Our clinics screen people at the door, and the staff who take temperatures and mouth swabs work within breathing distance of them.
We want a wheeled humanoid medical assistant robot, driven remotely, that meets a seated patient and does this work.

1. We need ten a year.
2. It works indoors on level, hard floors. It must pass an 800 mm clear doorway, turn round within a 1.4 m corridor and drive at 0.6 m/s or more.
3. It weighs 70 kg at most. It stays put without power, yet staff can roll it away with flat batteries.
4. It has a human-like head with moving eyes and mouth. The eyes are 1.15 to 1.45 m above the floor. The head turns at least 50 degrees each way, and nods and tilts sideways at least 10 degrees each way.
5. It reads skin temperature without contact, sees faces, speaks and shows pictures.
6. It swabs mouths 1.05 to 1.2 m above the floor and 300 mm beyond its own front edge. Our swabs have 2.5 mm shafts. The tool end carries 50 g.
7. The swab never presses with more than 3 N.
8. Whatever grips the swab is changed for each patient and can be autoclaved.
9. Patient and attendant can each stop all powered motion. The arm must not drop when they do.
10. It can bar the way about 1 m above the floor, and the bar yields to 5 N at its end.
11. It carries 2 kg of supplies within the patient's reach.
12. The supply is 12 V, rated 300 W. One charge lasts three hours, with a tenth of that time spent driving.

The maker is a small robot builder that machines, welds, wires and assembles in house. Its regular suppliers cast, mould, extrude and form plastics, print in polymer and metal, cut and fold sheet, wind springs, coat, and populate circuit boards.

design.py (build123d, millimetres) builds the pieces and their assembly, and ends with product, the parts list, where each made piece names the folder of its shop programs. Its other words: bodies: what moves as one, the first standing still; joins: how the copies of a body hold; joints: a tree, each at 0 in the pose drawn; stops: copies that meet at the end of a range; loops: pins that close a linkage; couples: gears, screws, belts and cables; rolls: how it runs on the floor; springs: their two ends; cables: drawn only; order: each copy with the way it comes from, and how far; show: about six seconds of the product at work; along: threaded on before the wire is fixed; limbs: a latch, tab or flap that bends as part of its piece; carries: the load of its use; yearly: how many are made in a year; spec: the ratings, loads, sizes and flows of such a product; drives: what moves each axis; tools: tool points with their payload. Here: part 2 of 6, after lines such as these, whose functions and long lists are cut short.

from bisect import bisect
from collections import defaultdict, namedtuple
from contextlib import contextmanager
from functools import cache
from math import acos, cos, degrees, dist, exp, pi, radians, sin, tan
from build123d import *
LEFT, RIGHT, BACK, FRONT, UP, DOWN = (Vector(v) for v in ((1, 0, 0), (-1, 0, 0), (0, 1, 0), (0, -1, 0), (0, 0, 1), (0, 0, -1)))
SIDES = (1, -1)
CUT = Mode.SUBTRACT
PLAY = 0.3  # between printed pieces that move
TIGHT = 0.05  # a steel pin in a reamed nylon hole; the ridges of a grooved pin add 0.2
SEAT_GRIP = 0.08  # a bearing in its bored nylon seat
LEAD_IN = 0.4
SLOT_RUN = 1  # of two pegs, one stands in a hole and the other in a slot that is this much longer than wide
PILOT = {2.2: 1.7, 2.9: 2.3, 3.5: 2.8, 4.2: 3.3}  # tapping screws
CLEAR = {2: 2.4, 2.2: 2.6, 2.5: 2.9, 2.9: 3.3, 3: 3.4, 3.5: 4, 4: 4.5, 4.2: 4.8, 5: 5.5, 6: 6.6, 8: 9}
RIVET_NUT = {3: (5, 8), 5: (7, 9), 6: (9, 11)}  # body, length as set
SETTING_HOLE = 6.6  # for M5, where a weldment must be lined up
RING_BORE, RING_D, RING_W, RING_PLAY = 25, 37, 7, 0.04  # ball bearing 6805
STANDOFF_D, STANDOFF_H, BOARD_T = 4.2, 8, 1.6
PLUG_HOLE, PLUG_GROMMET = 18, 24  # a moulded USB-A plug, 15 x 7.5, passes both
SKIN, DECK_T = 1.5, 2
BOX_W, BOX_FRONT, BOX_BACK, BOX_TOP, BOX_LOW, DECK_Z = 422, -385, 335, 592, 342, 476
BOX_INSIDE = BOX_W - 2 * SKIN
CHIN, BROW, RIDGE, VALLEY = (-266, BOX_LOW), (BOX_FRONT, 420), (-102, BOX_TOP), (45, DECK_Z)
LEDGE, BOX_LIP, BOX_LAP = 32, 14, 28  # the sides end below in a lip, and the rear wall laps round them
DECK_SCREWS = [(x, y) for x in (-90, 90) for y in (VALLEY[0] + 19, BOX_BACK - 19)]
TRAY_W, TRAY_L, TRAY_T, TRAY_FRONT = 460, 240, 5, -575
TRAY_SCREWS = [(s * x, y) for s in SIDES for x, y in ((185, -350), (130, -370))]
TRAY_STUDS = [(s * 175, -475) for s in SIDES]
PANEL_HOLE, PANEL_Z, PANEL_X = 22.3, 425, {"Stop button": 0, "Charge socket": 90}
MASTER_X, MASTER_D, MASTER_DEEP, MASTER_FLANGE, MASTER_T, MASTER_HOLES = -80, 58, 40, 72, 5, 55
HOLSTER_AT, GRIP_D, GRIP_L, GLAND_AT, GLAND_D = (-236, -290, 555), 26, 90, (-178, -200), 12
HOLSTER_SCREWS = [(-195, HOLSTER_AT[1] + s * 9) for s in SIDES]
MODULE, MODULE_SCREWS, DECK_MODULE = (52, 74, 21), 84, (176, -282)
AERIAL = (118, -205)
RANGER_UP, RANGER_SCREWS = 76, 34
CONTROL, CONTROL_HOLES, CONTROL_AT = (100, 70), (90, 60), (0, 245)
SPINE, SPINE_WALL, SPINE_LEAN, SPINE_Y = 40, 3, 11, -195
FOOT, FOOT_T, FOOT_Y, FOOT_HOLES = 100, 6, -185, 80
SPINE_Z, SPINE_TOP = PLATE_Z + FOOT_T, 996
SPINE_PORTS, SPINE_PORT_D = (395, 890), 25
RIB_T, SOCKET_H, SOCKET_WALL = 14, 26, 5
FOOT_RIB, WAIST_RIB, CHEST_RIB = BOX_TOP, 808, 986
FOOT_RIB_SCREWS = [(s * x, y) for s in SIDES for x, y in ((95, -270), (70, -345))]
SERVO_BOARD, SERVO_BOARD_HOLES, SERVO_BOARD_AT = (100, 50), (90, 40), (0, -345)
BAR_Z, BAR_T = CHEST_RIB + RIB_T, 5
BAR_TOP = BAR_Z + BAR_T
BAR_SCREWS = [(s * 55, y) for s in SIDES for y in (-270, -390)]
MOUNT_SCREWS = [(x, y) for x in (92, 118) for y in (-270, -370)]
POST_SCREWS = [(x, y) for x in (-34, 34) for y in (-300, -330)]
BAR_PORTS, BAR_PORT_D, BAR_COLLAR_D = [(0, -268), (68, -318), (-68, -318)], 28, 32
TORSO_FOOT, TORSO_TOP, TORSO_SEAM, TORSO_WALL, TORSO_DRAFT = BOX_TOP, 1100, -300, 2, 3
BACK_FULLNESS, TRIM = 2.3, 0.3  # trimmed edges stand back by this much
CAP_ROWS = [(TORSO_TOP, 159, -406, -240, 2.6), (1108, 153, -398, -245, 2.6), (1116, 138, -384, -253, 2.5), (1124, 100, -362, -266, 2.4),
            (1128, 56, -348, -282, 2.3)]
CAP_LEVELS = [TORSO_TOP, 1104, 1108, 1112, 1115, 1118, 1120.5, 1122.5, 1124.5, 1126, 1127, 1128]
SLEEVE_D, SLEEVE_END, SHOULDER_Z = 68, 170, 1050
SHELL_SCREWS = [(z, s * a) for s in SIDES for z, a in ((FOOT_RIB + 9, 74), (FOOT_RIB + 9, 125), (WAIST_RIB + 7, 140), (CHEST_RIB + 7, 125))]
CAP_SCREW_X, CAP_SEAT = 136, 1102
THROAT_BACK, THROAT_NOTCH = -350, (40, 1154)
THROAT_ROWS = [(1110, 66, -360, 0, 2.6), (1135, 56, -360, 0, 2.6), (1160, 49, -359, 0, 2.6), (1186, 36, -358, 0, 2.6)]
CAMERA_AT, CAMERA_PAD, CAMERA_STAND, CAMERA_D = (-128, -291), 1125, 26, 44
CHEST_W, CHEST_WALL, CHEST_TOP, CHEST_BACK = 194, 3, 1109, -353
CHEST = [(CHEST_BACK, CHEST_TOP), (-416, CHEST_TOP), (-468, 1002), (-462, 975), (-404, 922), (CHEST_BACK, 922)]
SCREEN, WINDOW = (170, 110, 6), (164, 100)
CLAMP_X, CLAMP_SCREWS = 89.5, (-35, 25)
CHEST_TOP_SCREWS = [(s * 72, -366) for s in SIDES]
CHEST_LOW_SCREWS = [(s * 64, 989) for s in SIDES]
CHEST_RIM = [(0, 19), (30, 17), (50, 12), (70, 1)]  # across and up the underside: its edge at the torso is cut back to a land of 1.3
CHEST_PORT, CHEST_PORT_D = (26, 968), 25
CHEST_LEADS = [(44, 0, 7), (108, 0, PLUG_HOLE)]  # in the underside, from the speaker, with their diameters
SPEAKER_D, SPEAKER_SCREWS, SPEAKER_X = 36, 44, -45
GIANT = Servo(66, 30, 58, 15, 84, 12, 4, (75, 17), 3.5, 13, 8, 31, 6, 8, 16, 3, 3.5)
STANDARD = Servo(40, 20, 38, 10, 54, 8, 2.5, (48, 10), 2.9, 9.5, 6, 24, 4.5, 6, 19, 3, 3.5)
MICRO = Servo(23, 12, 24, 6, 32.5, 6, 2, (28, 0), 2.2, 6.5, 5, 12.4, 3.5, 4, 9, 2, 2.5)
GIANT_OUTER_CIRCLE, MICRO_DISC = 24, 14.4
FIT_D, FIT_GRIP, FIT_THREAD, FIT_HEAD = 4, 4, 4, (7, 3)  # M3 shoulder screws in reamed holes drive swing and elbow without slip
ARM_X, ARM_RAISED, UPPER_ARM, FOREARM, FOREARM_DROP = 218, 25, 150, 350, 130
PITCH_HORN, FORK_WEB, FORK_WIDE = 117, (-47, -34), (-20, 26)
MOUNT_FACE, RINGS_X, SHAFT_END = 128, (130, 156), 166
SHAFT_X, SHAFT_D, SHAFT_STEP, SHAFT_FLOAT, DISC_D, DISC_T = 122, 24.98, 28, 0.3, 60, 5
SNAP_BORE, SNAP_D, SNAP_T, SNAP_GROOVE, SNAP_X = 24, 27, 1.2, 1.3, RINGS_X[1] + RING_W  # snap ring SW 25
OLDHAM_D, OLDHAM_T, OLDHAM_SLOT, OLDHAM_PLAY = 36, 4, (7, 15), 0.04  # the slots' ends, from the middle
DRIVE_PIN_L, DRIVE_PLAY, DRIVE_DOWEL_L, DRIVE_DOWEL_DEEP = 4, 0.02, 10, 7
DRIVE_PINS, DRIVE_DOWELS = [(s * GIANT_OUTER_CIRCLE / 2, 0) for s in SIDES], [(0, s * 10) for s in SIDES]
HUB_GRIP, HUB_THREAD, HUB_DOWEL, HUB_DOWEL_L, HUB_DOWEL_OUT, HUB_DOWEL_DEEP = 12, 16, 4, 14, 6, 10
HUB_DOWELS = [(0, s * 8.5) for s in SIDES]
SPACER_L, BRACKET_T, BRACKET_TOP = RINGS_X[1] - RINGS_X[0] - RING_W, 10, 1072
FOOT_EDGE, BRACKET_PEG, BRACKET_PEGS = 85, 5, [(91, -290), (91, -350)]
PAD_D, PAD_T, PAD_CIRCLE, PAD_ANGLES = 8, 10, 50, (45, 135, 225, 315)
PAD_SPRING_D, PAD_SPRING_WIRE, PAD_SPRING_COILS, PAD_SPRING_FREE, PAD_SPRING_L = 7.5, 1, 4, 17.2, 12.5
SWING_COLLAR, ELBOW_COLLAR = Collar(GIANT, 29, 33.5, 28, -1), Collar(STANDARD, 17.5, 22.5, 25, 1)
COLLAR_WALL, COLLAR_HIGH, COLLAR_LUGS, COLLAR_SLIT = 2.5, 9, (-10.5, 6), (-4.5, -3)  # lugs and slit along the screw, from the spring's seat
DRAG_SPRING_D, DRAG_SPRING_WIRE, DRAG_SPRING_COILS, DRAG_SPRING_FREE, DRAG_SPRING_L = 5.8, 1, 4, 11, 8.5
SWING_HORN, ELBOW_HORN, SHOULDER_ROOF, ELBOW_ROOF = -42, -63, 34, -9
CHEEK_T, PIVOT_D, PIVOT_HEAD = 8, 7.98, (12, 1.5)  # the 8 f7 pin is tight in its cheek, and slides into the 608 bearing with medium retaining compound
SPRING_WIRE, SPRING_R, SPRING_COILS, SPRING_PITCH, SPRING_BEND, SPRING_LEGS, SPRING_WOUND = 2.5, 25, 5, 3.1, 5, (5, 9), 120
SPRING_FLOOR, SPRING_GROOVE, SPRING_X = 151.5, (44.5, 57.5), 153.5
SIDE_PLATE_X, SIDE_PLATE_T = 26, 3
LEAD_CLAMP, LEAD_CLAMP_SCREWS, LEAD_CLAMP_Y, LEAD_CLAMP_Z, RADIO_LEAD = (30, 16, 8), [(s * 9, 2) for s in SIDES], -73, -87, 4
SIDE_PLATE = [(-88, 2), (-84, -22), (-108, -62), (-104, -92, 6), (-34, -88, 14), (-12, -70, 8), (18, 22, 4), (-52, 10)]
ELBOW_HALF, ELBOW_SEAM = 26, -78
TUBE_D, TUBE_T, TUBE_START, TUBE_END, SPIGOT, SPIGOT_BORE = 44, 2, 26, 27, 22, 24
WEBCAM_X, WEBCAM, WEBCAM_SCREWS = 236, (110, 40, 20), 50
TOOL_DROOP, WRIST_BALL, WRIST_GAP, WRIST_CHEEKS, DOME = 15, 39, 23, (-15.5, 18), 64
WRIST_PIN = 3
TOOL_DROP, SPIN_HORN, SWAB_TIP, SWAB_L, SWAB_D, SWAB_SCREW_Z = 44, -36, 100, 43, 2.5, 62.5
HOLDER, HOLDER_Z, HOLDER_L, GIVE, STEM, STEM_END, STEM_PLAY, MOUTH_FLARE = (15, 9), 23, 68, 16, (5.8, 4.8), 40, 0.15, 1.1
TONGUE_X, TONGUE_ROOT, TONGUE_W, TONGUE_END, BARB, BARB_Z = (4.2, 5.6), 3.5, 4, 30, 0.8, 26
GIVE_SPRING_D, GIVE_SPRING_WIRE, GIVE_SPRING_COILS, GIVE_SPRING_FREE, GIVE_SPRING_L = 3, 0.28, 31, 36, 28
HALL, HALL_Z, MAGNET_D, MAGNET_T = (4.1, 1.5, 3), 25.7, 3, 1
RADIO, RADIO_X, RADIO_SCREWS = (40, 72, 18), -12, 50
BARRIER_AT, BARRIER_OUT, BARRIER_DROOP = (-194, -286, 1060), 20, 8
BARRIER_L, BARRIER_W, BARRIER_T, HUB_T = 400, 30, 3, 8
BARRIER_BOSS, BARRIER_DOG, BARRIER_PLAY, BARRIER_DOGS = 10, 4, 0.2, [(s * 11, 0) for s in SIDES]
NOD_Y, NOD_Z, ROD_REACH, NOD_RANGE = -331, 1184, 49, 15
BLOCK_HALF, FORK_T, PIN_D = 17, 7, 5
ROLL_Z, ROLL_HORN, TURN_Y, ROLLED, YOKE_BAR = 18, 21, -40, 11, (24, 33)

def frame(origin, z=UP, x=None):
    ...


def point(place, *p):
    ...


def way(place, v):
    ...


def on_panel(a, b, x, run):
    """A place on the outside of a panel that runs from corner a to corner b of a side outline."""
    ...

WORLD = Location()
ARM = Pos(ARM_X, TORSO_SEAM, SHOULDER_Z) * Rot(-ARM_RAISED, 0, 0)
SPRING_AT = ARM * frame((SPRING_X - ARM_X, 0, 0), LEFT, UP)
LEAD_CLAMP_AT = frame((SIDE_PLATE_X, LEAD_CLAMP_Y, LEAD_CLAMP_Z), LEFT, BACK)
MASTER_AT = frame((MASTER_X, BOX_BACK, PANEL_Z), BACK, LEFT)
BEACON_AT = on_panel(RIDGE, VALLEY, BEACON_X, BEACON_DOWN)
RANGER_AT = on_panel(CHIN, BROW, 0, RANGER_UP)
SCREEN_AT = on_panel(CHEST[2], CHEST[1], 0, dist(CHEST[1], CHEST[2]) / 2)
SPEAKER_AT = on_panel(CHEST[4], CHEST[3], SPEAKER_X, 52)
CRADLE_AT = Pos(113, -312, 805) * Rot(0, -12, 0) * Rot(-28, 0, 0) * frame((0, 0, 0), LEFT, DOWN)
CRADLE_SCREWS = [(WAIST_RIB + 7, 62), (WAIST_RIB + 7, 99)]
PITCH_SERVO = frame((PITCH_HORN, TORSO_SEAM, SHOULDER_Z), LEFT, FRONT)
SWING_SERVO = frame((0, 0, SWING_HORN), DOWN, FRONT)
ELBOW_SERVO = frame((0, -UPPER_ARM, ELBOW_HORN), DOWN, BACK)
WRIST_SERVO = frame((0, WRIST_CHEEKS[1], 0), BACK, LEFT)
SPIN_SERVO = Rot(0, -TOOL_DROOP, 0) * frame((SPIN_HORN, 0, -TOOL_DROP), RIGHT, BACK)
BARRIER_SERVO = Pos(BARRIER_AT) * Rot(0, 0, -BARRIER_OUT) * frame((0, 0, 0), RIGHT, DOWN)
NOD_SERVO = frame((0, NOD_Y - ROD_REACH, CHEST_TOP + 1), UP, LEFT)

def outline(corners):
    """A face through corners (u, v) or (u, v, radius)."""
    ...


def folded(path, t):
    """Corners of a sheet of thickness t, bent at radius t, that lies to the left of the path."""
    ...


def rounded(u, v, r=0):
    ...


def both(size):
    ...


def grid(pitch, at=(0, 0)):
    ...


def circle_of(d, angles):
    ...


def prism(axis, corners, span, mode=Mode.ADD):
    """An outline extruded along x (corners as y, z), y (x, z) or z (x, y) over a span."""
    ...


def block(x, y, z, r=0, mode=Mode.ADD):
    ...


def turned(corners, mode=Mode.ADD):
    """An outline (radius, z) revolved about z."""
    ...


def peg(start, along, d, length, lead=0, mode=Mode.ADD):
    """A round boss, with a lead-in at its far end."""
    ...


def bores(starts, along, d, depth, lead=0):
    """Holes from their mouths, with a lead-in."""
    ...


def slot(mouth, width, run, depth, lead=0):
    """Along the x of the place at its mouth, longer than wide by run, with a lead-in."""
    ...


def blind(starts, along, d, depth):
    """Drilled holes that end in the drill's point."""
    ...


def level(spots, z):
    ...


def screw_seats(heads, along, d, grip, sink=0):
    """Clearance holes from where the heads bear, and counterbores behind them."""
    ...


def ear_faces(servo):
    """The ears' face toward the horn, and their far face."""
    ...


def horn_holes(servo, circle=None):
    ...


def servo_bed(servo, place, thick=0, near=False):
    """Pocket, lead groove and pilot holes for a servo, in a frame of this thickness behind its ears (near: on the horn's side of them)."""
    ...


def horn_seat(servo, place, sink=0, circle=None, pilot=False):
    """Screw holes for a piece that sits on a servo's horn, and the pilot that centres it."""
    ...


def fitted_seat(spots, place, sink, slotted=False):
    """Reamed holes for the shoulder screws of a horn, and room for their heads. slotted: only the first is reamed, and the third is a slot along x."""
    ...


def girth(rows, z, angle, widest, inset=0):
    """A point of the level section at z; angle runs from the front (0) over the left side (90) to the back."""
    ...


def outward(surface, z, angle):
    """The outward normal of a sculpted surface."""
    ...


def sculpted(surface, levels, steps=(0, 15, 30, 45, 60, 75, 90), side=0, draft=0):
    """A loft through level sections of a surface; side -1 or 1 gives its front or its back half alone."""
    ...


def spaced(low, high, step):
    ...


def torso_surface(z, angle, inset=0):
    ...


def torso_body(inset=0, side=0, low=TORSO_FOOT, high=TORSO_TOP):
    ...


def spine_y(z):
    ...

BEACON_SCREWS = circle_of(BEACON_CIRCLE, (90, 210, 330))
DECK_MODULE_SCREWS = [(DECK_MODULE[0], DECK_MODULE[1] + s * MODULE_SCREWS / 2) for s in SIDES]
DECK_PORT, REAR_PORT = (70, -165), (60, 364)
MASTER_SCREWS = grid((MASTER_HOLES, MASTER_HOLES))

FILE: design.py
def make_box_front():
    """Chin, front, top and slope of the upper box, with a ledge for the rear deck."""
    with BuildPart() as part:
        prism("x", folded([(VALLEY[0] + LEDGE, DECK_Z), VALLEY, RIDGE, (BOX_FRONT, BOX_TOP), BROW, CHIN], SKIN), both(BOX_INSIDE))
        with Locations((0, spine_y(BOX_TOP), BOX_TOP)):
            block(both(SPINE + 4), both(SPINE + 5), (-SKIN, 0), 2, CUT)
        for spots, d in ((TRAY_SCREWS + FOOT_RIB_SCREWS, RIVET_NUT[5][0]), (DECK_MODULE_SCREWS + HOLSTER_SCREWS, RIVET_NUT[3][0]), ([AERIAL], 4),
                         ([DECK_PORT], PLUG_GROMMET), ([GLAND_AT], GLAND_D + PLAY)):
            bores(level(spots, BOX_TOP), DOWN, d, SKIN)
        bores(level(DECK_SCREWS[::2], DECK_Z), DOWN, RIVET_NUT[5][0], SKIN)
        with Locations(BEACON_AT):
            bores(level(BEACON_SCREWS, 0), DOWN, CLEAR[4], SKIN)
            bores([(0, 0, 0)], DOWN, 12, SKIN)
        with Locations(RANGER_AT):
            bores([(s * RANGER_SCREWS / 2, 0, 0) for s in SIDES], DOWN, RIVET_NUT[3][0], SKIN)
            bores([(0, 0, 0)], DOWN, 12, SKIN)
    return part.part


def make_box_back():
    """Rear wall, lapped round both sides. It has the master switch's hole, two 22 mm panel holes and vents"""
    half, lap = BOX_W / 2 + SKIN, BOX_BACK - BOX_LAP
    with BuildPart() as part:
        prism("x", folded([(BOX_BACK, BOX_LOW), (BOX_BACK, DECK_Z), (BOX_BACK - LEDGE, DECK_Z)], SKIN), both(BOX_INSIDE))
        prism("z", folded([(half, lap), (half, BOX_BACK), (-half, BOX_BACK), (-half, lap)], SKIN), (BOX_LOW + 4, DECK_Z - 8))
        with Locations(MASTER_AT):
            bores([(0, 0, 0)], DOWN, MASTER_D + 1, SKIN)
            bores(level(MASTER_SCREWS, 0), DOWN, RIVET_NUT[5][0], SKIN)
        bores([(x, BOX_BACK, PANEL_Z) for x in PANEL_X.values()], FRONT, PANEL_HOLE, SKIN)
        bores(level(DECK_SCREWS[1::2], DECK_Z), DOWN, RIVET_NUT[5][0], SKIN)
        bores([(REAR_PORT[0], BOX_BACK, REAR_PORT[1])], FRONT, PLUG_GROMMET, SKIN)
        with Locations([(s * 160, 0, z) for s in SIDES for z in range(380, 450, 16)]):
            prism("y", rounded(both(60), both(6), 3), (BOX_BACK - SKIN, BOX_BACK), CUT)
    return part.part


def make_rear_deck():
    half, top = BOX_W / 2 + 2.5 + DECK_T, DECK_Z + DECK_T
    with BuildPart() as part:
        prism("y", folded([(half, top - 14), (half, top), (-half, top), (-half, top - 14)], DECK_T), (VALLEY[0] + 2, BOX_BACK))
        bores(level(DECK_SCREWS, DECK_Z), UP, SETTING_HOLE, DECK_T)
    return part.part


def make_stop_holster():
    """Hangs over the box's right edge; the hand stop stands in its ring, whose gap passes the lead"""
    (x, y, z), wall = HOLSTER_AT, -BOX_W / 2 - PLAY
    with BuildPart() as part:
        prism("y", [(wall - 4, z - 12), (wall, z - 12), (wall, BOX_TOP), (-186, BOX_TOP), (-186, BOX_TOP + 4), (wall - 4, BOX_TOP + 4, 3)], (y - 16, y + 16))
        block((x - 18, wall - 1), (y - 18, y + 18), (z - 12, z), 12)
        bores([HOLSTER_AT], DOWN, GRIP_D + 1, 12, 1)
        block((x - 20, x), (y - 5, y + 5), (z - 12, z), mode=CUT)
        screw_seats(level(HOLSTER_SCREWS, BOX_TOP + 4), DOWN, 3, 4)
    return part.part


def make_tray():
    """Blue acrylic, cut out round the torso's foot."""
    back = TRAY_FRONT + TRAY_L
    with BuildPart() as part:
        with BuildSketch():
            add(outline(rounded(both(TRAY_W), (TRAY_FRONT, back), 6)))
            add(outline([(-150, back + 8), (-108, -368, 110), (0, -391, 260), (108, -368, 110), (150, back + 8)]), mode=CUT)
            for spots, d in ((TRAY_SCREWS, SETTING_HOLE), (TRAY_STUDS, CLEAR[5])):
                with Locations(spots):
                    Circle(d / 2, mode=CUT)
        extrude(amount=TRAY_T)
    return part.part


def circuit_board(size, holes, d, offset=0):
    with BuildPart() as part:
        with BuildSketch():
            RectangleRounded(*size, 2)
            with Locations(grid(holes, (offset, 0))):
                Circle(d / 2, mode=CUT)
        extrude(amount=BOARD_T)
    return part.part


def make_control_board():
    return circuit_board(CONTROL, CONTROL_HOLES, 3.2)


def make_servo_board():
    return circuit_board(SERVO_BOARD, SERVO_BOARD_HOLES, 3.2)


# ======================================================================== Spine and ribs
SPINE_L = (SPINE_TOP - SPINE_Z) / cos(radians(SPINE_LEAN))
SOCKETS = {FOOT_RIB: FOOT_RIB + RIB_T + 12, WAIST_RIB: WAIST_RIB + RIB_T + 12, CHEST_RIB: CHEST_RIB - 13}  # rib: height of its cross screws


def up_spine(z):
    return (z - SPINE_Z) / cos(radians(SPINE_LEAN))


SPINE_THREADS = [(up_spine(z), LEFT * s) for z in SOCKETS.values() for s in SIDES]
SPINE_HOLES = [(up_spine(z), FRONT if k else BACK, SPINE_PORT_D) for k, z in enumerate(SPINE_PORTS)]


def make_spine():
    """Square tube along z, both ends mitred to lie level; the loom runs inside."""
    slant = tan(radians(SPINE_LEAN)) * SPINE / 2
    with BuildPart() as part:
        prism("x", [(-SPINE / 2, slant), (SPINE / 2, -slant), (SPINE / 2, SPINE_L - slant), (-SPINE / 2, SPINE_L + slant)], both(SPINE))
        block(both(SPINE - 2 * SPINE_WALL), both(SPINE - 2 * SPINE_WALL), (-SPINE, SPINE_L + SPINE), mode=CUT)
        for z, face, d in SPINE_HOLES + [(z, face, 4) for z, face in SPINE_THREADS]:
            bores([UP * z + face * SPINE / 2], -face, d, SPINE / 2)
    return part.part


def make_spine_foot():
    with BuildPart() as part:
        with BuildSketch():
            RectangleRounded(FOOT, FOOT, 8)
            with Locations(grid((FOOT_HOLES, FOOT_HOLES))):
                Circle(CLEAR[8] / 2, mode=CUT)
        extrude(amount=FOOT_T)
    return part.part


def on_torso(z, angle, deep=0):
    """A place on the shell, its z pointing out."""
    normal = outward(torso_surface, z, angle)
    return frame(torso_surface(z, angle) - normal * deep, normal)


def rib(z):
    """A flanged web that fills the shell at this height, with a socket that is screwed to the spine."""
    hanging = z == CHEST_RIB
    web = (z + RIB_T - 4, z + RIB_T) if hanging else (z, z + 4)
    add(torso_body(TORSO_WALL + 0.1, 0, z, z + RIB_T))
    add(torso_body(TORSO_WALL + 16, 0, *((z - 1, web[0]) if hanging else (web[1], z + RIB_T + 1))), mode=CUT)
    low, high = (z - SOCKET_H, web[0] + 1) if hanging else (web[0], z + RIB_T + SOCKET_H)
    prism("x", [(spine_y(h) + s * (SPINE / 2 + SOCKET_WALL), h) for h, s in ((low, -1), (low, 1), (high, 1), (high, -1))], both(SPINE + 2 * SOCKET_WALL))
    low, high = (low - 1, SPINE_TOP) if hanging else (low - 1, high + 1)
    reach = (SPINE / 2 + PLAY) / cos(radians(SPINE_LEAN))
    prism("x", [(spine_y(h) + s * reach, h) for h, s in ((low, -1), (low, 1), (high, 1), (high, -1))], both(SPINE + 2 * PLAY), CUT)
    bores([(-SPINE, spine_y(SOCKETS[z]), SOCKETS[z])], LEFT, CLEAR[4], 2 * SPINE)
    with Locations([on_torso(h, a) for h, a in SHELL_SCREWS + CRADLE_SCREWS if z < h < z + RIB_T]):
        bores([(0, 0, 0)], DOWN, PILOT[2.9], 15)


def make_foot_rib():
    with BuildPart() as part:
        rib(FOOT_RIB)
        bores(level(FOOT_RIB_SCREWS, FOOT_RIB), UP, SETTING_HOLE, 4)
        block(both(96), (-358, -284), (FOOT_RIB, FOOT_RIB + 4), 20, CUT)
    return part.part


def make_waist_rib():
    """Also carries the servo board."""
    with BuildPart() as part:
        rib(WAIST_RIB)
        for spot in level(grid(SERVO_BOARD_HOLES, SERVO_BOARD_AT), WAIST_RIB + 4):
            peg(spot, UP, 7, RIB_T)
        bores(level(grid(SERVO_BOARD_HOLES, SERVO_BOARD_AT), WAIST_RIB + RIB_T + 4), DOWN, PILOT[2.9], 10)
        bores([(s * 55, -296, WAIST_RIB) for s in SIDES], UP, 36, 4)
    return part.part


def make_chest_rib():
    """Caps the spine and carries the shoulder bar; three collars line the bar's cable holes."""
    with BuildPart() as part:
        rib(CHEST_RIB)
        for spot in level(BAR_SCREWS, CHEST_RIB):
            peg(spot, UP, 11, RIB_T - 1)
        bores(level(BAR_SCREWS, BAR_Z), DOWN, PILOT[4.2], RIB_T)
        for spot in level(BAR_PORTS, BAR_Z):
            peg(spot, UP, BAR_COLLAR_D, BAR_T + 1, LEAD_IN)
        bores(level(BAR_PORTS, BAR_TOP + 1), DOWN, BAR_PORT_D, BAR_T + 5, 1)
        bores(level([(s * x, y) for s in SIDES for x, y in MOUNT_SCREWS] + POST_SCREWS, BAR_Z), DOWN, 6, 2.5)  # room for the screws' tips
        bores([(x, -440, z) for x, z in CHEST_LOW_SCREWS], BACK, PILOT[2.9], 36)
    return part.part


BAR_THREADS = [(s * x, y) for s in SIDES for x, y in MOUNT_SCREWS] + POST_SCREWS


def make_shoulder_bar():
    with BuildPart() as part:
        with BuildSketch():
            add(outline([(-132, -266, 8), (-132, -378, 8), (-62, -402, 20), (62, -402, 20), (132, -378, 8), (132, -266, 8), (40, -245, 50), (-40, -245, 50)]))
            for spots, d in ((BAR_SCREWS, CLEAR[4.2]), (BAR_THREADS, 4), (BAR_PORTS, BAR_COLLAR_D + 1)):
                with Locations(spots):
                    Circle(d / 2, mode=CUT)
        extrude(amount=BAR_T)
    return part.part


def shoulder_mount(side):
    """Foot, upright and round stub that passes out through the shell's sleeve."""
    prism("z", [(side * FOOT_EDGE, -377, 6), (side * 140, -377, 6), (side * 140, -272), (side * 122, -262, 6), (side * FOOT_EDGE, -262, 6)], (BAR_TOP, BAR_TOP + 5))
    prism("x", [(-366, BAR_TOP), (-273, BAR_TOP), (-269, 1078, 8), (-290, CAP_SEAT), (-310, CAP_SEAT), (-335, 1074, 8), (-364, 1070, 6)], (side * 130, side * 142))
    peg((side * 141, TORSO_SEAM, SHOULDER_Z), LEFT * side, SLEEVE_D - 2 * TORSO_WALL - 2, 25, 1)
    screw_seats([(side * x, y, BAR_TOP + 5) for x, y in MOUNT_SCREWS], DOWN, 4, 5)
    bores([(side * CAP_SCREW_X, TORSO_SEAM, CAP_SEAT)], DOWN, PILOT[2.9], 10)


def spring_socket(place, end, face, depth):
    """The hole for the spring's inner (-1) or outer (1) leg, flared for its bend, in a face at this height along the spring."""
    with Locations(place):
        bores([(SPRING_R, end * SPRING_BEND, face)], UP * end, SPRING_WIRE + 0.5, depth, SPRING_WIRE)


PAD_PLACES = [SPRING_AT * Pos(x, y, SHAFT_X + DISC_T - SPRING_X) for x, y in circle_of(PAD_CIRCLE, PAD_ANGLES)]
BRACKET_X = PITCH_HORN + ear_faces(GIANT)[0]
BRACKET_SCREWS = [(x, y) for x, y in MOUNT_SCREWS if x < BRACKET_X]


def make_arm_mount():
    """Holds the shoulder shaft's two 6805 bearings, the brake pads round the inner one, and the spring in a groove round the outer one."""
    mouth, step = (SHAFT_END, TORSO_SEAM, SHOULDER_Z), BRACKET_X + BRACKET_T + PLAY
    with BuildPart() as part:
        shoulder_mount(1)
        peg((MOUNT_FACE, TORSO_SEAM, SHOULDER_Z), LEFT, DISC_D + 6, 14)
        block((step, 131), (-364, -276), (BAR_TOP + 4, BAR_TOP + 10))
        prism("y", [(step, BAR_TOP + 9), (131, BAR_TOP + 9), (131, 1064), (step, 1030)], (-362, -334))
        for spot in level(BRACKET_PEGS, BAR_TOP + 5):
            peg(spot, UP, BRACKET_PEG, 4, LEAD_IN)
        bores([mouth], RIGHT, RING_D - 4, SHAFT_END - MOUNT_FACE)
        bores([mouth], RIGHT, RING_D - SEAT_GRIP, SHAFT_END - RINGS_X[0], LEAD_IN)
        with Locations(frame((RINGS_X[0] + RING_W, TORSO_SEAM, SHOULDER_Z), LEFT)):  # relieved between the seats
            turned([(0, 0), (RING_D / 2 - 0.3, 0), (RING_D / 2 + 0.3, 1), (RING_D / 2 + 0.3, SPACER_L - 1), (RING_D / 2 - 0.3, SPACER_L), (0, SPACER_L)], CUT)
        bores([point(place, 0, 0, MOUNT_FACE - SHAFT_X - DISC_T) for place in PAD_PLACES], LEFT, PAD_D + 0.4, SHAFT_X + DISC_T + PAD_T + PAD_SPRING_L - MOUNT_FACE, LEAD_IN)
        with Locations(SPRING_AT):
            turned(rounded([d / 2 for d in SPRING_GROOVE], (SPRING_FLOOR - SPRING_X, 20)), CUT)
        spring_socket(SPRING_AT, -1, SPRING_FLOOR - SPRING_X, 10)
    return part.part


def make_bearing_spacer():
    """Between the outer rings of the shoulder's bearings"""
    with BuildPart() as part:
        turned(rounded((RING_D / 2 - 2, RING_D / 2 - 0.4), (0, SPACER_L), LEAD_IN))
    return part.part


def make_shoulder_shaft():
    """Along z from its brake disc, whose dowels the Oldham disc drives; the fork is dowelled and bolted to its far end"""
    step, end, c = RINGS_X[0] - SHAFT_FLOAT - SHAFT_X, SHAFT_END - SHAFT_X, LEAD_IN
    with BuildPart() as part:
        turned([(0, 0), (DISC_D / 2 - c, 0), (DISC_D / 2, c), (DISC_D / 2, DISC_T), (SHAFT_STEP / 2, DISC_T), (SHAFT_STEP / 2, step), (SHAFT_D / 2, step),
                (SHAFT_D / 2, end - c), (SHAFT_D / 2 - c, end), (0, end)])
        turned(rounded((SNAP_BORE / 2, SHAFT_D), (SNAP_X - SHAFT_X, SNAP_X - SHAFT_X + SNAP_GROOVE)), CUT)
        blind(level(DRIVE_DOWELS, 0), UP, FIT_D - 0.01, DRIVE_DOWEL_DEEP)
        blind(level(HUB_DOWELS, end), DOWN, HUB_DOWEL - 0.01, HUB_DOWEL_DEEP)
        bores([(0, 0, end)], DOWN, 8, HUB_THREAD)
        blind([(0, 0, end)], DOWN, 6.8, HUB_THREAD + 4)
    return part.part


def make_oldham_disc():
    """Greased, between the pitch horn and the shoulder shaft"""
    (near, far), wide = OLDHAM_SLOT, FIT_D + OLDHAM_PLAY
    with BuildPart() as part:
        with BuildSketch():
            Circle(OLDHAM_D / 2)
            with PolarLocations((near + far) / 2, 4):
                SlotOverall(far - near, wide, mode=CUT)
        extrude(amount=OLDHAM_T)
    return part.part


def make_pitch_bracket():
    """Holds the pitch servo, on two pegs of the arm mount. With the torso's back off, four screws free the servo, which draws out of its disc"""
    seat = BAR_TOP + 5
    with BuildPart() as part:
        block((FOOT_EDGE, BRACKET_X + BRACKET_T), (-377, -263), (seat, seat + 5), 4)
        prism("x", [(-366, seat + 4), (-270, seat + 4), (-270, BRACKET_TOP, 6), (-366, BRACKET_TOP, 6)], (BRACKET_X, BRACKET_X + BRACKET_T))
        servo_bed(GIANT, PITCH_SERVO, near=True)
        bores([(BRACKET_X, TORSO_SEAM, SHOULDER_Z)], LEFT, GIANT.horn_d + 2, BRACKET_T, LEAD_IN)
        screw_seats(level(BRACKET_SCREWS, seat + 5), DOWN, 4, 5)
        near, far = level(BRACKET_PEGS, seat)
        bores([near], UP, BRACKET_PEG + PLAY, 5, LEAD_IN)
        slot(frame(far, UP, BACK), BRACKET_PEG + PLAY, SLOT_RUN, 5, LEAD_IN)
    return part.part


def make_brake_spring():
    """As it sits behind its pad"""
    with BuildPart() as part:
        turned(rounded((PAD_SPRING_D / 2 - PAD_SPRING_WIRE, PAD_SPRING_D / 2), (0, PAD_SPRING_L)))
    return part.part


def make_barrier_mount():
    with BuildPart() as part:
        shoulder_mount(-1)
        prism("y", [(-92, BAR_TOP + 4), (-131, BAR_TOP + 4), (-131, 1032)], (-322, -314))
        with Locations(BARRIER_SERVO):
            block((-18.5, 38.5), both(STANDARD.width + 8), (-36, ear_faces(STANDARD)[1]), 10)
        servo_bed(STANDARD, BARRIER_SERVO)
        bores([(-128, TORSO_SEAM, SHOULDER_Z - 8)], RIGHT, 16, 30)  # the servo's lead
    return part.part


def make_neck_post():
    """Holds the nod servo under the chest top, and the neck in a fork."""
    half = BLOCK_HALF + PLAY + FORK_T
    rod_y, bed = NOD_Y - ROD_REACH, point(NOD_SERVO, 0, 0, ear_faces(GIANT)[1]).Z
    with BuildPart() as part:
        block(both(82), (-354, -292), (BAR_TOP, BAR_TOP + 5), 6)
        prism("x", [(-362, BAR_TOP + 4), (-304, BAR_TOP + 4), (NOD_Y + 11, 1100), (NOD_Y + 9, NOD_Z + 9, 9), (NOD_Y - 9, NOD_Z + 9, 8), (NOD_Y - 11, bed), (-362, bed)], both(2 * half))
        block(both(2 * BLOCK_HALF + 2 * PLAY), (-360, -300), (NOD_Z - 32, NOD_Z + 12), mode=CUT)
        prism("y", rounded(both(34), (BAR_TOP + 14, bed - 14), 8), (-370, -290), CUT)
        prism("y", rounded(both(30), (bed + 4, NOD_Z - 44), 8), (-370, -290), CUT)
        servo_bed(GIANT, NOD_SERVO, 9)
        prism("z", [(20, rod_y + 18), (62, rod_y + 18), (20, NOD_Y)], (bed - 9, bed))
        screw_seats(level(POST_SCREWS, BAR_TOP + 5), DOWN, 4, 5)
        for s in SIDES:
            bores([(s * half, NOD_Y, NOD_Z)], RIGHT * s, PIN_D - TIGHT, FORK_T, LEAD_IN)
    return part.part


# ======================================================================== Torso shell
def sleeve(inset, reach):
    """The round stumps at both shoulders."""
    return Solid.make_cylinder(SLEEVE_D / 2 - inset, 2 * reach, Plane((-reach, TORSO_SEAM, SHOULDER_Z), x_dir=UP, z_dir=LEFT))


def torso_holes(side):
    """(mouth, direction, diameter) of the holes that are drilled in the front (-1) or back (1) half."""
    holes = [(on_torso(z, a), CLEAR[2.9]) for z, a in SHELL_SCREWS + CRADLE_SCREWS if (abs(a) > 90) == (side > 0)]
    holes = [(place.position, way(place, DOWN), d) for place, d in holes]
    if side < 0:
        holes += [(Vector(x, -432, z), BACK, CLEAR[2.9]) for x, z in CHEST_LOW_SCREWS] + [(Vector(CHEST_PORT[0], -427, CHEST_PORT[1]), BACK, CHEST_PORT_D)]
        holes += [(place.position, way(place, DOWN), 8) for place in (on_torso(*BELLY_PORT), on_torso(*SHOULDER_HOLE))]
    else:
        place = on_torso(*BACK_PORT)
        holes += [(place.position, way(place, DOWN), BACK_PORT_D)]
    return holes


BACK_PORT, BACK_PORT_D = (850, 125), 20  # where the arm's leads go in, through a grommet
BELLY_PORT, SHOULDER_HOLE = (905, -42), (1090, 56)


def torso_half(side):
    with BuildPart() as part:
        add(torso_body(0, side))
        add(sleeve(0, SLEEVE_END).split(Plane((0, TORSO_SEAM, 0), z_dir=BACK * side)))
        add(torso_body(TORSO_WALL, side, TORSO_FOOT - 2, TORSO_TOP + 2), mode=CUT)
        block(both(400), (TORSO_SEAM + side * TRIM, TORSO_SEAM + side * 200), (TORSO_FOOT + TRIM, TORSO_TOP - TRIM), mode=Mode.INTERSECT)
        add(sleeve(TORSO_WALL, SLEEVE_END + 1), mode=CUT)
        for mouth, along, d in torso_holes(side):
            bores([mouth - along * 3], along, d, 25)
    return part.part


def make_torso_front():
    return torso_half(-1)


def make_torso_back():
    return torso_half(1)


CAMERA_SCREWS = [(CAMERA_AT[0], CAMERA_AT[1] + s * 15) for s in SIDES]
CAMERA_PORT = (-96, -280)

def make_shoulder_cap():
    """Shoulders and throat; a piece of its own, as a formed half can't have their openings"""
    flat = CHEST_TOP - CHEST_WALL
    cap = lambda inset, rise: lambda z, a: girth(CAP_ROWS, z + rise, a, TORSO_SEAM, inset) - UP * rise
    with BuildPart() as room:
        add(sculpted(cap(4, 3), [z - 3 for z in CAP_LEVELS]))
        block(both(CHEST_W + 7), (-440, CHEST_BACK + 4), (flat - 3, 1140), mode=CUT)
    with BuildPart() as part:
        add(sculpted(cap(0, 0), CAP_LEVELS))
        block(both(CHEST_W + 1), (-440, CHEST_BACK + 1), (flat, 1140), mode=CUT)
        add(room.part, mode=CUT)
        for s in SIDES:
            peg((s * CAP_SCREW_X, TORSO_SEAM, CAP_SEAT), UP, 12, 12)
        with Locations(CAMERA_AT):
            block(both(30), both(42), (CAP_SEAT + 2, CAMERA_PAD), 6)
        screw_seats([(s * CAP_SCREW_X, TORSO_SEAM, CAP_SEAT + 4) for s in SIDES], DOWN, 2.9, 4, 20)
        add(sculpted(lambda z, a: girth(THROAT_ROWS, z, a, THROAT_BACK), spaced(THROAT_ROWS[0][0], THROAT_ROWS[-1][0], 12), side=-1))
        prism("y", rounded(both(THROAT_NOTCH[0]), (THROAT_NOTCH[1], NOD_Z + 20), 6), (-370, THROAT_BACK + 1), CUT)
        for spot in level(CHEST_TOP_SCREWS, flat - 1):
            peg(spot, DOWN, 8, 8)
        bores(level(CHEST_TOP_SCREWS, flat), DOWN, PILOT[2.9], 9)
        bores(level(CAMERA_SCREWS, CAMERA_PAD), DOWN, PILOT[2.9], 13)
        bores([(*CAMERA_PORT, 1140)], DOWN, PLUG_HOLE, 40)
        block(both(52), (NOD_Y - 13, NOD_Y + 50), (TORSO_TOP, 1140), 1, CUT)  # neck post and the head's leads
        bores([(0, NOD_Y - ROD_REACH, TORSO_TOP)], UP, GIANT.horn_d + 2, 20)
    return part.part


def make_camera_stand():
    with BuildPart() as part:
        block(both(34), both(42), (0, 4), 6)
        prism("y", [(-17, 3), (17, 3), (15, CAMERA_STAND, 5), (-15, CAMERA_STAND, 5)], both(20))
        prism("y", rounded(both(22), (4, CAMERA_STAND - 4), 3), both(22), CUT)
        screw_seats([(0, y - CAMERA_AT[1], 4) for _, y in CAMERA_SCREWS], DOWN, 2.9, 4)
        screw_seats([(0, 0, CAMERA_STAND - 4)], UP, 4, 4, CAMERA_STAND)
    return part.part


CHEST_SEAT_Y = -430  # where the lower screws' heads bear


def make_chest_housing():
    """A wedge that holds the screen and the speaker against the front of the torso."""
    inside = CHEST_W - 2 * CHEST_WALL
    with BuildPart() as part:
        prism("x", [CHEST[0], (*CHEST[1], 4), (*CHEST[2], 6), (*CHEST[3], 10), *CHEST[4:]], both(CHEST_W))
        lining = folded(CHEST, CHEST_WALL)[len(CHEST):]
        prism("x", [(y + 2 * (y == CHEST_BACK), z) for y, z, _ in lining], both(inside), CUT)
        add(torso_body(-0.5, 0, 910, CHEST_TOP - CHEST_WALL), mode=CUT)  # the formed shell's tolerance; only the two bosses bear on it
        with BuildSketch(Plane(on_panel(CHEST[4], CHEST[3], 0, 0)).offset(1)):
            with BuildLine():
                rim = Spline([(-x, y) for x, y in CHEST_RIM[:0:-1]] + CHEST_RIM)
                Polyline(rim @ 1, rim @ 1 - Vector(0, 5), rim @ 0 - Vector(0, 5), rim @ 0)
            make_face()
        extrude(amount=-CHEST_WALL - 2, mode=CUT)
        with BuildPart():
            for x, z in CHEST_LOW_SCREWS:
                peg((x, -463, z), BACK, 11, 50)
            add(torso_body(-0.15, 0, 960, 1020), mode=CUT)
        screw_seats([(x, CHEST_SEAT_Y, z) for x, z in CHEST_LOW_SCREWS], BACK, 2.9, 20, 45)
        block(both(GIANT.horn_d + 2), (NOD_Y - ROD_REACH - 17, CHEST_BACK + 20), (1100, CHEST_TOP), 16, CUT)
        screw_seats(level(CHEST_TOP_SCREWS, CHEST_TOP), DOWN, 2.9, CHEST_WALL)
        with Locations(SCREEN_AT):
            block(both(WINDOW[0]), both(WINDOW[1]), (-CHEST_WALL, 1), 1.5, CUT)
            for s in SIDES:
                block((s * (SCREEN[0] / 2 + PLAY), s * (inside / 2 + 1)), (-45, 35), (-CHEST_WALL - SCREEN[2], -1))
                block(both(120), (s * (SCREEN[1] / 2 + 0.15), s * (SCREEN[1] / 2 + 2.5)), (-CHEST_WALL - 3, -1))
            bores([(s * CLAMP_X, y, -CHEST_WALL - SCREEN[2]) for s in SIDES for y in CLAMP_SCREWS], UP, PILOT[2.9], 7.5)
        with Locations(SPEAKER_AT):
            for s in SIDES:
                peg((s * SPEAKER_SCREWS / 2, 0, -1), DOWN, 6, 6)
            bores([(s * SPEAKER_SCREWS / 2, 0, -7) for s in SIDES], UP, PILOT[2.2], 5.8)
            for x, y, d in CHEST_LEADS:
                bores([(x, y, 1)], DOWN, d, 6)
            bores(level([(0, 0)] + circle_of(12, range(0, 360, 60)) + circle_of(24, range(0, 360, 30)), 1), DOWN, 3, 5)
    return part.part


def make_screen_clamp():
    with BuildPart() as part:
        with BuildSketch():
            RectangleRounded(14, CLAMP_SCREWS[1] - CLAMP_SCREWS[0] + 12, 3)
            with Locations([(3, y - sum(CLAMP_SCREWS) / 2) for y in CLAMP_SCREWS]):
                Circle(CLEAR[2.9] / 2, mode=CUT)
        extrude(amount=3)
    return part.part


CRADLE_GRIP = 4


def make_module_cradle():
    """A saddle on the left waist, on two screws into the rib; its strap goes over the blue module."""
    width, length, high = MODULE
    with BuildPart() as part:
        with Locations(CRADLE_AT):
            block(both(width + 2), both(MODULE_SCREWS + 10), (-24, 0), 6)
            prism("y", rounded(both(width + 4), (-4, high + 2), 2), (0, 9))
            block(both(width + 2 * PLAY), both(length), (0, high + PLAY), mode=CUT)
            bores([(0, s * MODULE_SCREWS / 2, 0) for s in SIDES], DOWN, PILOT[2.9], 8)
        add(torso_body(-0.15, 0, 740, 870), mode=CUT)
        with Locations([on_torso(z, angle) for z, angle in CRADLE_SCREWS]):
            screw_seats([(0, 0, CRADLE_GRIP)], DOWN, 2.9, CRADLE_GRIP + 1, 22)
    return part.part


# ======================================================================== Swab arm
FORK_TOP = SHOULDER_ROOF + PLAY + CHEEK_T
ELBOW_TOP = ELBOW_ROOF + PLAY + CHEEK_T
FORK_HUB = frame((SHAFT_END - ARM_X, 0, 0), LEFT, FRONT)
SWING_SCREWS, ELBOW_SCREWS = horn_holes(GIANT, GIANT_OUTER_CIRCLE), horn_holes(STANDARD)
ELBOW_SEAT = Pos(0, UPPER_ARM, 0) * ELBOW_SERVO


def pivot_hole(top):
    """For a headed pin in a cheek."""
    bores([(0, 0, top)], DOWN, PIVOT_HEAD[0] + 0.6, PIVOT_HEAD[1])
    bores([(0, 0, top - PIVOT_HEAD[1])], DOWN, PIVOT_D - TIGHT, CHEEK_T - PIVOT_HEAD[1], LEAD_IN)


def make_shoulder_fork():
    """Its thick web is dowelled and bolted to the shoulder shaft; its cheeks take the swing horn and the pivot pin."""
    (inner, outer), (front, back) = FORK_WEB, FORK_WIDE
    cheek = [(inner, front, 2), (19, front + 1, 18), (19, back - 4, 18), (inner, back, 2)]
    with BuildPart() as part:
        prism("z", cheek, (SWING_HORN - CHEEK_T, SWING_HORN))
        prism("z", cheek, (FORK_TOP - CHEEK_T, FORK_TOP))
        prism("z", [(inner, front + 2), (outer - 4, front + 2), (outer, front + 8), (outer, back - 2), (inner, back - 2)], (SWING_HORN - 1, SHOULDER_ROOF + 2))
        with Locations(FORK_HUB):
            peg((0, 0, 0), UP, SHAFT_STEP, inner - FORK_HUB.position.X + 1)
            screw_seats([(0, 0, HUB_GRIP)], DOWN, 8, HUB_GRIP)
            bores([(0, 0, HUB_GRIP)], UP, 16.6, 10)
            blind(level(HUB_DOWELS, 0), UP, HUB_DOWEL, HUB_DOWEL_OUT + 1)
        spring_socket(ARM.inverse() * SPRING_AT, 1, ARM_X + inner - SPRING_X, outer - inner)
        fitted_seat(SWING_SCREWS, SWING_SERVO, CHEEK_T, slotted=True)
        pivot_hole(FORK_TOP)
        bores([(RADIO_X + s * RADIO_SCREWS / 2, 0, FORK_TOP) for s in SIDES], DOWN, PILOT[2.9], CHEEK_T)
    return part.part


def make_shoulder_spring():
    """As it sits, wound up; right-handed along z, with an axial leg at each end"""
    coil = Edge.make_helix(SPRING_PITCH, SPRING_PITCH * SPRING_COILS, SPRING_R)
    path = [coil]
    for end, s in ((0, -1), (1, 1)):
        run = coil % end * s
        knee = coil @ end + (run + UP * s) * SPRING_BEND
        path += [Edge.make_tangent_arc(coil @ end, run, knee), Edge.make_line(knee, knee + UP * s * SPRING_LEGS[end])]
    with BuildPart() as part:
        with BuildSketch(Plane(path[2] @ 1)):
            Circle(SPRING_WIRE / 2)
        sweep(path=Wire(path))
    return part.part


def pivot_seat(y, roof):
    """Seat of a 608 bearing, opposite a horn."""
    bores([(0, y, roof)], DOWN, 22 - SEAT_GRIP, 7, LEAD_IN)
    bores([(0, y, roof)], DOWN, 16, 9)


def make_upper_arm():
    """Carries the swing and elbow servos, open to the inside, behind a plain side plate."""
    swing_bed, elbow_bed = SWING_HORN - ear_faces(GIANT)[1], ELBOW_HORN - ear_faces(STANDARD)[1]
    with BuildPart() as part:
        prism("x", SIDE_PLATE, (SIDE_PLATE_X, SIDE_PLATE_X + SIDE_PLATE_T))
        block((15, SIDE_PLATE_X + 1), (-84, 4), (swing_bed, swing_bed + 8))
        for x in ((15, 21), (-19, -15)):
            block(x, both(20), (swing_bed, SHOULDER_ROOF - 1))
            prism("x", [(-9, swing_bed), (-9, 8), (-54, 8), (-68, ELBOW_ROOF + 8), (-68, swing_bed)], x)  # stiffens the arm against the forearm's twist
        block((-19, 21), both(32), (SHOULDER_ROOF - 9, SHOULDER_ROOF), 8)
        block(both(28), (-112, -64), (elbow_bed, ELBOW_ROOF))
        block((13, SIDE_PLATE_X + 1), (-84, -64), (elbow_bed, swing_bed + 1))
        block(both(32), (-68, -60), (swing_bed, ELBOW_ROOF + 8))
        prism("x", rounded((-106, -70), (elbow_bed + 5, ELBOW_ROOF - 5), 6), (-15, 10), CUT)
        block(both(30), (-UPPER_ARM - 15, -104), (ELBOW_ROOF - 9, ELBOW_ROOF), 14.5)
        servo_bed(GIANT, SWING_SERVO, 8)
        servo_bed(STANDARD, ELBOW_SERVO, 8)
        bores([(0, -113, -28)], BACK, 12, 8)  # the elbow servo's lead
        pivot_seat(0, SHOULDER_ROOF)
        pivot_seat(-UPPER_ARM, ELBOW_ROOF)
        with Locations(LEAD_CLAMP_AT):
            screw_seats(level(LEAD_CLAMP_SCREWS, SIDE_PLATE_T), DOWN, 2.9, SIDE_PLATE_T)
    return part.part


def drag_collar(collar):
    """A slit band round the horn's rim, with two lugs at the servo's head; at its tail a yoke straddles the case, and keeps it from turning."""
    servo, hand = collar.servo, collar.hand
    r, span, tip = servo.horn_d / 2 + COLLAR_WALL, (PLAY - servo.stand, -PLAY), -collar.reach - 4.2
    (x, y), (far, near) = circle_of(2 * r - 1, [120])[0], COLLAR_LUGS
    prism("z", [(x, hand * y), (tip, hand * near), (tip, hand * far), (x, -hand * y)], (-COLLAR_HIGH, -PLAY))
    peg((0, 0, 0), DOWN, 2 * collar.room, COLLAR_HIGH, mode=Mode.INTERSECT)
    peg((0, 0, span[0]), UP, 2 * r, span[1] - span[0])
    block((0, collar.yoke), both(14), span)
    block((collar.yoke - 8, collar.yoke), both(servo.width + 2 * PLAY + 6), (-servo.stand - 5, -PLAY), 1)
    block((-servo.offset - PLAY, servo.length), both(servo.width + 2 * PLAY), (-servo.height, span[0]), mode=CUT)
    bores([(0, 0, span[0])], UP, servo.horn_d, servo.stand, LEAD_IN)
    bores([(0, 0, span[0])], DOWN, servo.horn_d + 2 * LEAD_IN, COLLAR_HIGH)
    block((tip - 1, 0), [hand * edge for edge in COLLAR_SLIT], (-COLLAR_HIGH, 0), mode=CUT)
    with Locations(drag_spring_seat(collar)):
        bores([(0, 0, 0)], UP, DRAG_SPRING_D + 0.5, 20)
        bores([(0, 0, 0)], DOWN, CLEAR[2.9], -COLLAR_SLIT[1])
        bores([(0, 0, COLLAR_SLIT[0])], DOWN, PILOT[2.9], 12)


def drag_spring_seat(collar):
    return frame((-collar.reach, 0, -COLLAR_HIGH / 2), BACK * collar.hand)


def make_swing_collar():
    with BuildPart() as part:
        drag_collar(SWING_COLLAR)
    return part.part


def make_elbow_collar():
    with BuildPart() as part:
        drag_collar(ELBOW_COLLAR)
    return part.part


def make_drag_spring():
    """As it sits under its screw's head"""
    with BuildPart() as part:
        turned(rounded((DRAG_SPRING_D / 2 - DRAG_SPRING_WIRE, DRAG_SPRING_D / 2), (0, DRAG_SPRING_L)))
    return part.part


def make_lead_clamp():
    """Grips the radio's lead behind the side plate's lower edge."""
    length, high, thick = LEAD_CLAMP
    with BuildPart() as part:
        block(both(length), both(high), (-thick, 0), 5)
        prism("y", rounded(both(RADIO_LEAD), (PLAY - RADIO_LEAD, RADIO_LEAD), 1.5), both(high), CUT)
        bores(level(LEAD_CLAMP_SCREWS, 0), DOWN, PILOT[2.9], thick)
    return part.part


TUBE_SCREW_IN, TUBE_SCREW_WAYS = 12, (DOWN, BACK)
TUBE_L = FOREARM - TUBE_START - TUBE_END


def spigot(start, along):
    """A hollow plug for one end of the forearm tube, with the pilot holes of its two cross screws."""
    peg(start, along, TUBE_D - 2 * TUBE_T - 0.55, SPIGOT, 1)
    for out in TUBE_SCREW_WAYS:
        bores([Vector(start) + along * TUBE_SCREW_IN], out, PILOT[2.9], TUBE_D / 2)


def make_elbow_housing():
    """A fork round the elbow servo, on a hollow column that carries the forearm."""
    half, low = ELBOW_HALF, -FOREARM_DROP - 24
    with BuildPart() as part:
        prism("x", [(-half, ELBOW_TOP), (half - 4, ELBOW_TOP), (half - 4, ELBOW_HORN), (half, ELBOW_HORN - 10), (half, low + 14), (half - 14, low), (-half + 8, low),
                    (-half, low + 8)], both(2 * half))
        fillet(part.edges().filter_by(Axis.Z).group_by(Axis.Y)[0], 4)
        prism("z", [(-half + 3, -half + 3), (40, -half + 3), (40, 40), (-40, 40), (-40, 5), (-half + 3, 5)], (ELBOW_HORN, ELBOW_TOP - CHEEK_T), CUT)
        block(both(2 * half - 5), (-half + 2.5, half - 4), (low + 12, ELBOW_HORN - 6), 3, CUT)
        with BuildPart(mode=CUT):  # the seam round the column
            block(both(2 * half + 2), both(2 * half + 2), (ELBOW_SEAM - 0.6, ELBOW_SEAM + 0.6))
            block(both(2 * half - 1.2), both(2 * half - 1.2), (ELBOW_SEAM - 1, ELBOW_SEAM + 1), 4, CUT)
        bores([(0, 0, low)], UP, 27, 13)
        spigot((-half, 0, -FOREARM_DROP), RIGHT)
        bores([(-half + 5, 0, -FOREARM_DROP)], RIGHT, SPIGOT_BORE, SPIGOT + 6)
        fitted_seat(ELBOW_SCREWS, ELBOW_SEAT, 4)
        pivot_hole(ELBOW_TOP)
    return part.part


WEBCAM_WAY = FRONT.rotate(Axis.X, ARM_RAISED)  # level while the arm is folded
TUBE_HOLES = [(x, out, CLEAR[2.9]) for x in (-TUBE_SCREW_IN, TUBE_SCREW_IN - TUBE_L) for out in TUBE_SCREW_WAYS]
TUBE_HOLES += [(TUBE_START - WEBCAM_X + s * WEBCAM_SCREWS / 2, WEBCAM_WAY * k, d) for s in SIDES for k, d in ((1, CLEAR[4]), (-1, 8.5))]
TUBE_HOLES += [(TUBE_START - WEBCAM_X, WEBCAM_WAY, PLUG_HOLE)]  # the webcam's lead
LEAD_PORT = -170
TUBE_HOLES += [(LEAD_PORT, DOWN.rotate(Axis.X, ARM_RAISED), 12)]


def make_forearm_tube():
    """Along -x from the elbow's end."""
    with BuildPart() as part:
        with BuildSketch(Plane.YZ):
            Circle(TUBE_D / 2)
            Circle(TUBE_D / 2 - TUBE_T, mode=CUT)
        extrude(amount=-TUBE_L)
        for x, out, d in TUBE_HOLES:
            bores([(x, 0, 0)], out, d, TUBE_D)
    return part.part


def wedge(side):
    """What lies beyond the gap on one side of the wrist's axis, as (x, z)."""
    lean = tan(radians(WRIST_GAP)) * 30
    return [(0, 0), (side * lean, -30), (side * 80, -30), (side * 80, 30), (side * lean, 30)]


def make_wrist_knuckle():
    """A ball on the tube's end, with the pitch servo inside."""
    near, far = WRIST_CHEEKS[0] + PLAY, WRIST_CHEEKS[1] - PLAY
    with BuildPart() as part:
        peg((0, 0, 0), LEFT, TUBE_D, TUBE_END)
        prism("y", wedge(1), both(60), Mode.INTERSECT)
        Sphere(WRIST_BALL / 2, rotation=(90, 0, 0))
        bores([(0, near, 0)], FRONT, 25, 10)
        bores([(0, far, 0)], BACK, 19.5, 10)
        spigot((TUBE_END, 0, 0), LEFT)
        bores([(TUBE_END + SPIGOT, 0, 0)], RIGHT, SPIGOT_BORE, SPIGOT + 2)
        bores([(TUBE_END, -7, 0)], RIGHT, 12, 12)
        servo_bed(MICRO, WRIST_SERVO)
        with Locations(WRIST_SERVO):
            block((-11.2, 22.2), both(MICRO.width + 1.2), (ear_faces(MICRO)[1], 8), mode=CUT)
        bores([(0, near, 0)], BACK, WRIST_PIN + PLAY, 4.5, LEAD_IN)
    return part.part


def make_wrist_dome():
    """The domed end of the forearm; it pitches on the knuckle, and the spin servo hangs under it."""
    r = TUBE_D / 2 + 0.5
    with BuildPart() as part:
        with Locations(frame((0, 0, 0), RIGHT)):
            turned([(0, -10), (r, -10), (r, DOME, r - 0.5), (0, DOME)])
        lean = tan(radians(WRIST_GAP))
        prism("y", [(-lean * 30, -30), (-lean * 9, -9), (9, -9, 8.5), (9, 9, 8.5), (-lean * 9, 9), (-lean * 30, 30), (-80, 30), (-80, -30)], both(60), Mode.INTERSECT)
        with Locations(SPIN_SERVO):
            block(both(18), (-30, -8), (ear_faces(MICRO)[1] - 5, ear_faces(MICRO)[1]))
        with BuildPart(mode=CUT):
            with Locations(frame((0, 0, 0), RIGHT)):
                turned([(0, -20), (r - 2.4, -20), (r - 2.4, DOME - 2.4, r - 2.9), (0, DOME - 2.4)])
            block(both(200), WRIST_CHEEKS, both(60), mode=Mode.INTERSECT)
        servo_bed(MICRO, SPIN_SERVO, 5)
        horn_seat(MICRO, WRIST_SERVO, 5)
        bores([(0, -r, 0)], BACK, WRIST_PIN - TIGHT, r + WRIST_CHEEKS[0])
    return part.part


GIVE_SEAT = STEM_END + GIVE - GIVE_SPRING_L
SWAB_NUT_X = 3


def make_swab_foot():
    """On the spin servo's horn: the stem on which the holder slides, with the spring's pocket and the switch's bed. The square barbs of two tongues
    keep the holder on against any pull; pinched, they let go, and the spring pushes it off, so that a change puts no load on the wrist."""
    (wide, thick), (inner, outer) = STEM, TONGUE_X
    with BuildPart() as part:
        Cylinder(MICRO_DISC / 2, MICRO.grip, align=(Align.CENTER, Align.CENTER, Align.MIN))
        block(both(wide), both(thick), (0, STEM_END))
        chamfer(part.edges().group_by(Axis.Z)[-1], PLAY)
        for s in SIDES:
            prism("y", [(s * x, z) for x, z in ((TONGUE_ROOT, 1), (outer, 1), (outer, BARB_Z), (outer + BARB, BARB_Z), (outer + BARB, BARB_Z + 1),
                                                (outer - 0.4, TONGUE_END), (inner, TONGUE_END))], both(TONGUE_W))
        bores([(0, 0, STEM_END)], DOWN, GIVE_SPRING_D + 0.2, STEM_END - GIVE_SEAT)
        block(both(HALL[0] + 0.1), (thick / 2 - HALL[1] - 0.1, thick), (HALL_Z - HALL[2] / 2 - 0.1, HALL_Z + HALL[2] / 2 + 0.1), mode=CUT)
        block(both(3.4), (thick / 2 - HALL[1] - 0.1, thick), (5, HALL_Z), mode=CUT)  # its leads
        horn_seat(MICRO, WORLD, pilot=True)
    return part.part


def make_swab_holder():
    """A closed sleeve, which goes on either way up, is changed with the swab for each patient, and is autoclaved. A set screw clamps the swab in its nose."""
    (wide, thick), floor, reach = HOLDER, STEM_END + GIVE, TONGUE_END + GIVE + PLAY
    with BuildPart() as part:
        block(both(wide), both(thick), (HOLDER_Z, HOLDER_L), 2.5)
        fillet(part.edges().group_by(Axis.Z)[-1], 1.5)
        side = STEM[1] / 2 + STEM_PLAY
        prism("x", [(-side - MOUTH_FLARE, HOLDER_Z), (side + MOUTH_FLARE, HOLDER_Z), (side, HOLDER_Z + MOUTH_FLARE), (side, floor), (-side, floor),
                    (-side, HOLDER_Z + MOUTH_FLARE)], both(STEM[0] + 2 * STEM_PLAY), CUT)
        for half, start in ((TONGUE_X[1], HOLDER_Z), (TONGUE_X[1] + BARB, BARB_Z)):
            block(both(2 * (half + STEM_PLAY)), both(TONGUE_W + 2 * STEM_PLAY), (start, reach), mode=CUT)
        peg((0, 0, floor), DOWN, 2, 10, 0.6)  # guides the spring
        bores([(0, 0, HOLDER_L)], DOWN, SWAB_D + 0.1, HOLDER_L - SWAB_TIP + SWAB_L, LEAD_IN)
        bores([(0, 0, SWAB_SCREW_Z)], LEFT, 3.2, wide)
        block((SWAB_NUT_X - 0.2, SWAB_NUT_X + 2.4), (-3.3, thick), (SWAB_SCREW_Z - 2.85, SWAB_SCREW_Z + 2.85), mode=CUT)
        for s in SIDES:
            bores([(0, s * thick / 2, HALL_Z)], FRONT * s, MAGNET_D + 0.1, MAGNET_T)
    return part.part


def make_swab_spring():
    """As it sits; its first coil is glued in the stem"""
    with BuildPart() as part:
        turned(rounded((GIVE_SPRING_D / 2 - GIVE_SPRING_WIRE, GIVE_SPRING_D / 2), (0, GIVE_SPRING_L)))
    return part.part


# ======================================================================== Barrier
BARRIER_TURN = Rot(0, 0, 90 - BARRIER_DROOP)


def make_barrier_hub():
    """Two dogs drive the strip, and the wide washer clamps it. Pushed, the servo gives way at its set torque, and comes back by itself."""
    with BuildPart() as part:
        Cylinder(16, HUB_T, align=(Align.CENTER, Align.CENTER, Align.MIN))
        peg((0, 0, HUB_T), UP, BARRIER_BOSS, BARRIER_T - LEAD_IN, LEAD_IN)
        with Locations(BARRIER_TURN):
            for spot in level(BARRIER_DOGS, HUB_T):
                peg(spot, UP, BARRIER_DOG, BARRIER_T - LEAD_IN, LEAD_IN)
        horn_seat(STANDARD, WORLD, HUB_T - STANDARD.grip, pilot=True)
        bores([(0, 0, HUB_T + BARRIER_T)], DOWN, PILOT[4.2], 9.8)
    return part.part


def make_barrier_strip():
    with BuildPart() as part:
        with BuildSketch():
            add(outline([(-BARRIER_W / 2 - 1, -BARRIER_W / 2, 14), (BARRIER_L, -BARRIER_W / 2, 2), (BARRIER_L, BARRIER_W / 2, 2), (-BARRIER_W / 2 - 1, BARRIER_W / 2, 14)]))
            Circle(BARRIER_BOSS / 2 + PLAY, mode=CUT)
            with Locations(BARRIER_DOGS[0]):
                SlotCenterToCenter(SLOT_RUN, BARRIER_DOG + BARRIER_PLAY, mode=CUT)
            with Locations(BARRIER_DOGS[1]):
                Circle((BARRIER_DOG + BARRIER_PLAY) / 2, mode=CUT)
        extrude(amount=BARRIER_T)
    return part.part


# ======================================================================== Neck
ROD_PIN, ROD_STROKE = NOD_Z - NOD_SERVO.position.Z, ROD_REACH * tan(radians(NOD_RANGE))
ROLL_FRONT = ROLL_HORN - STANDARD.stand - STANDARD.height - 8  # the block's front face
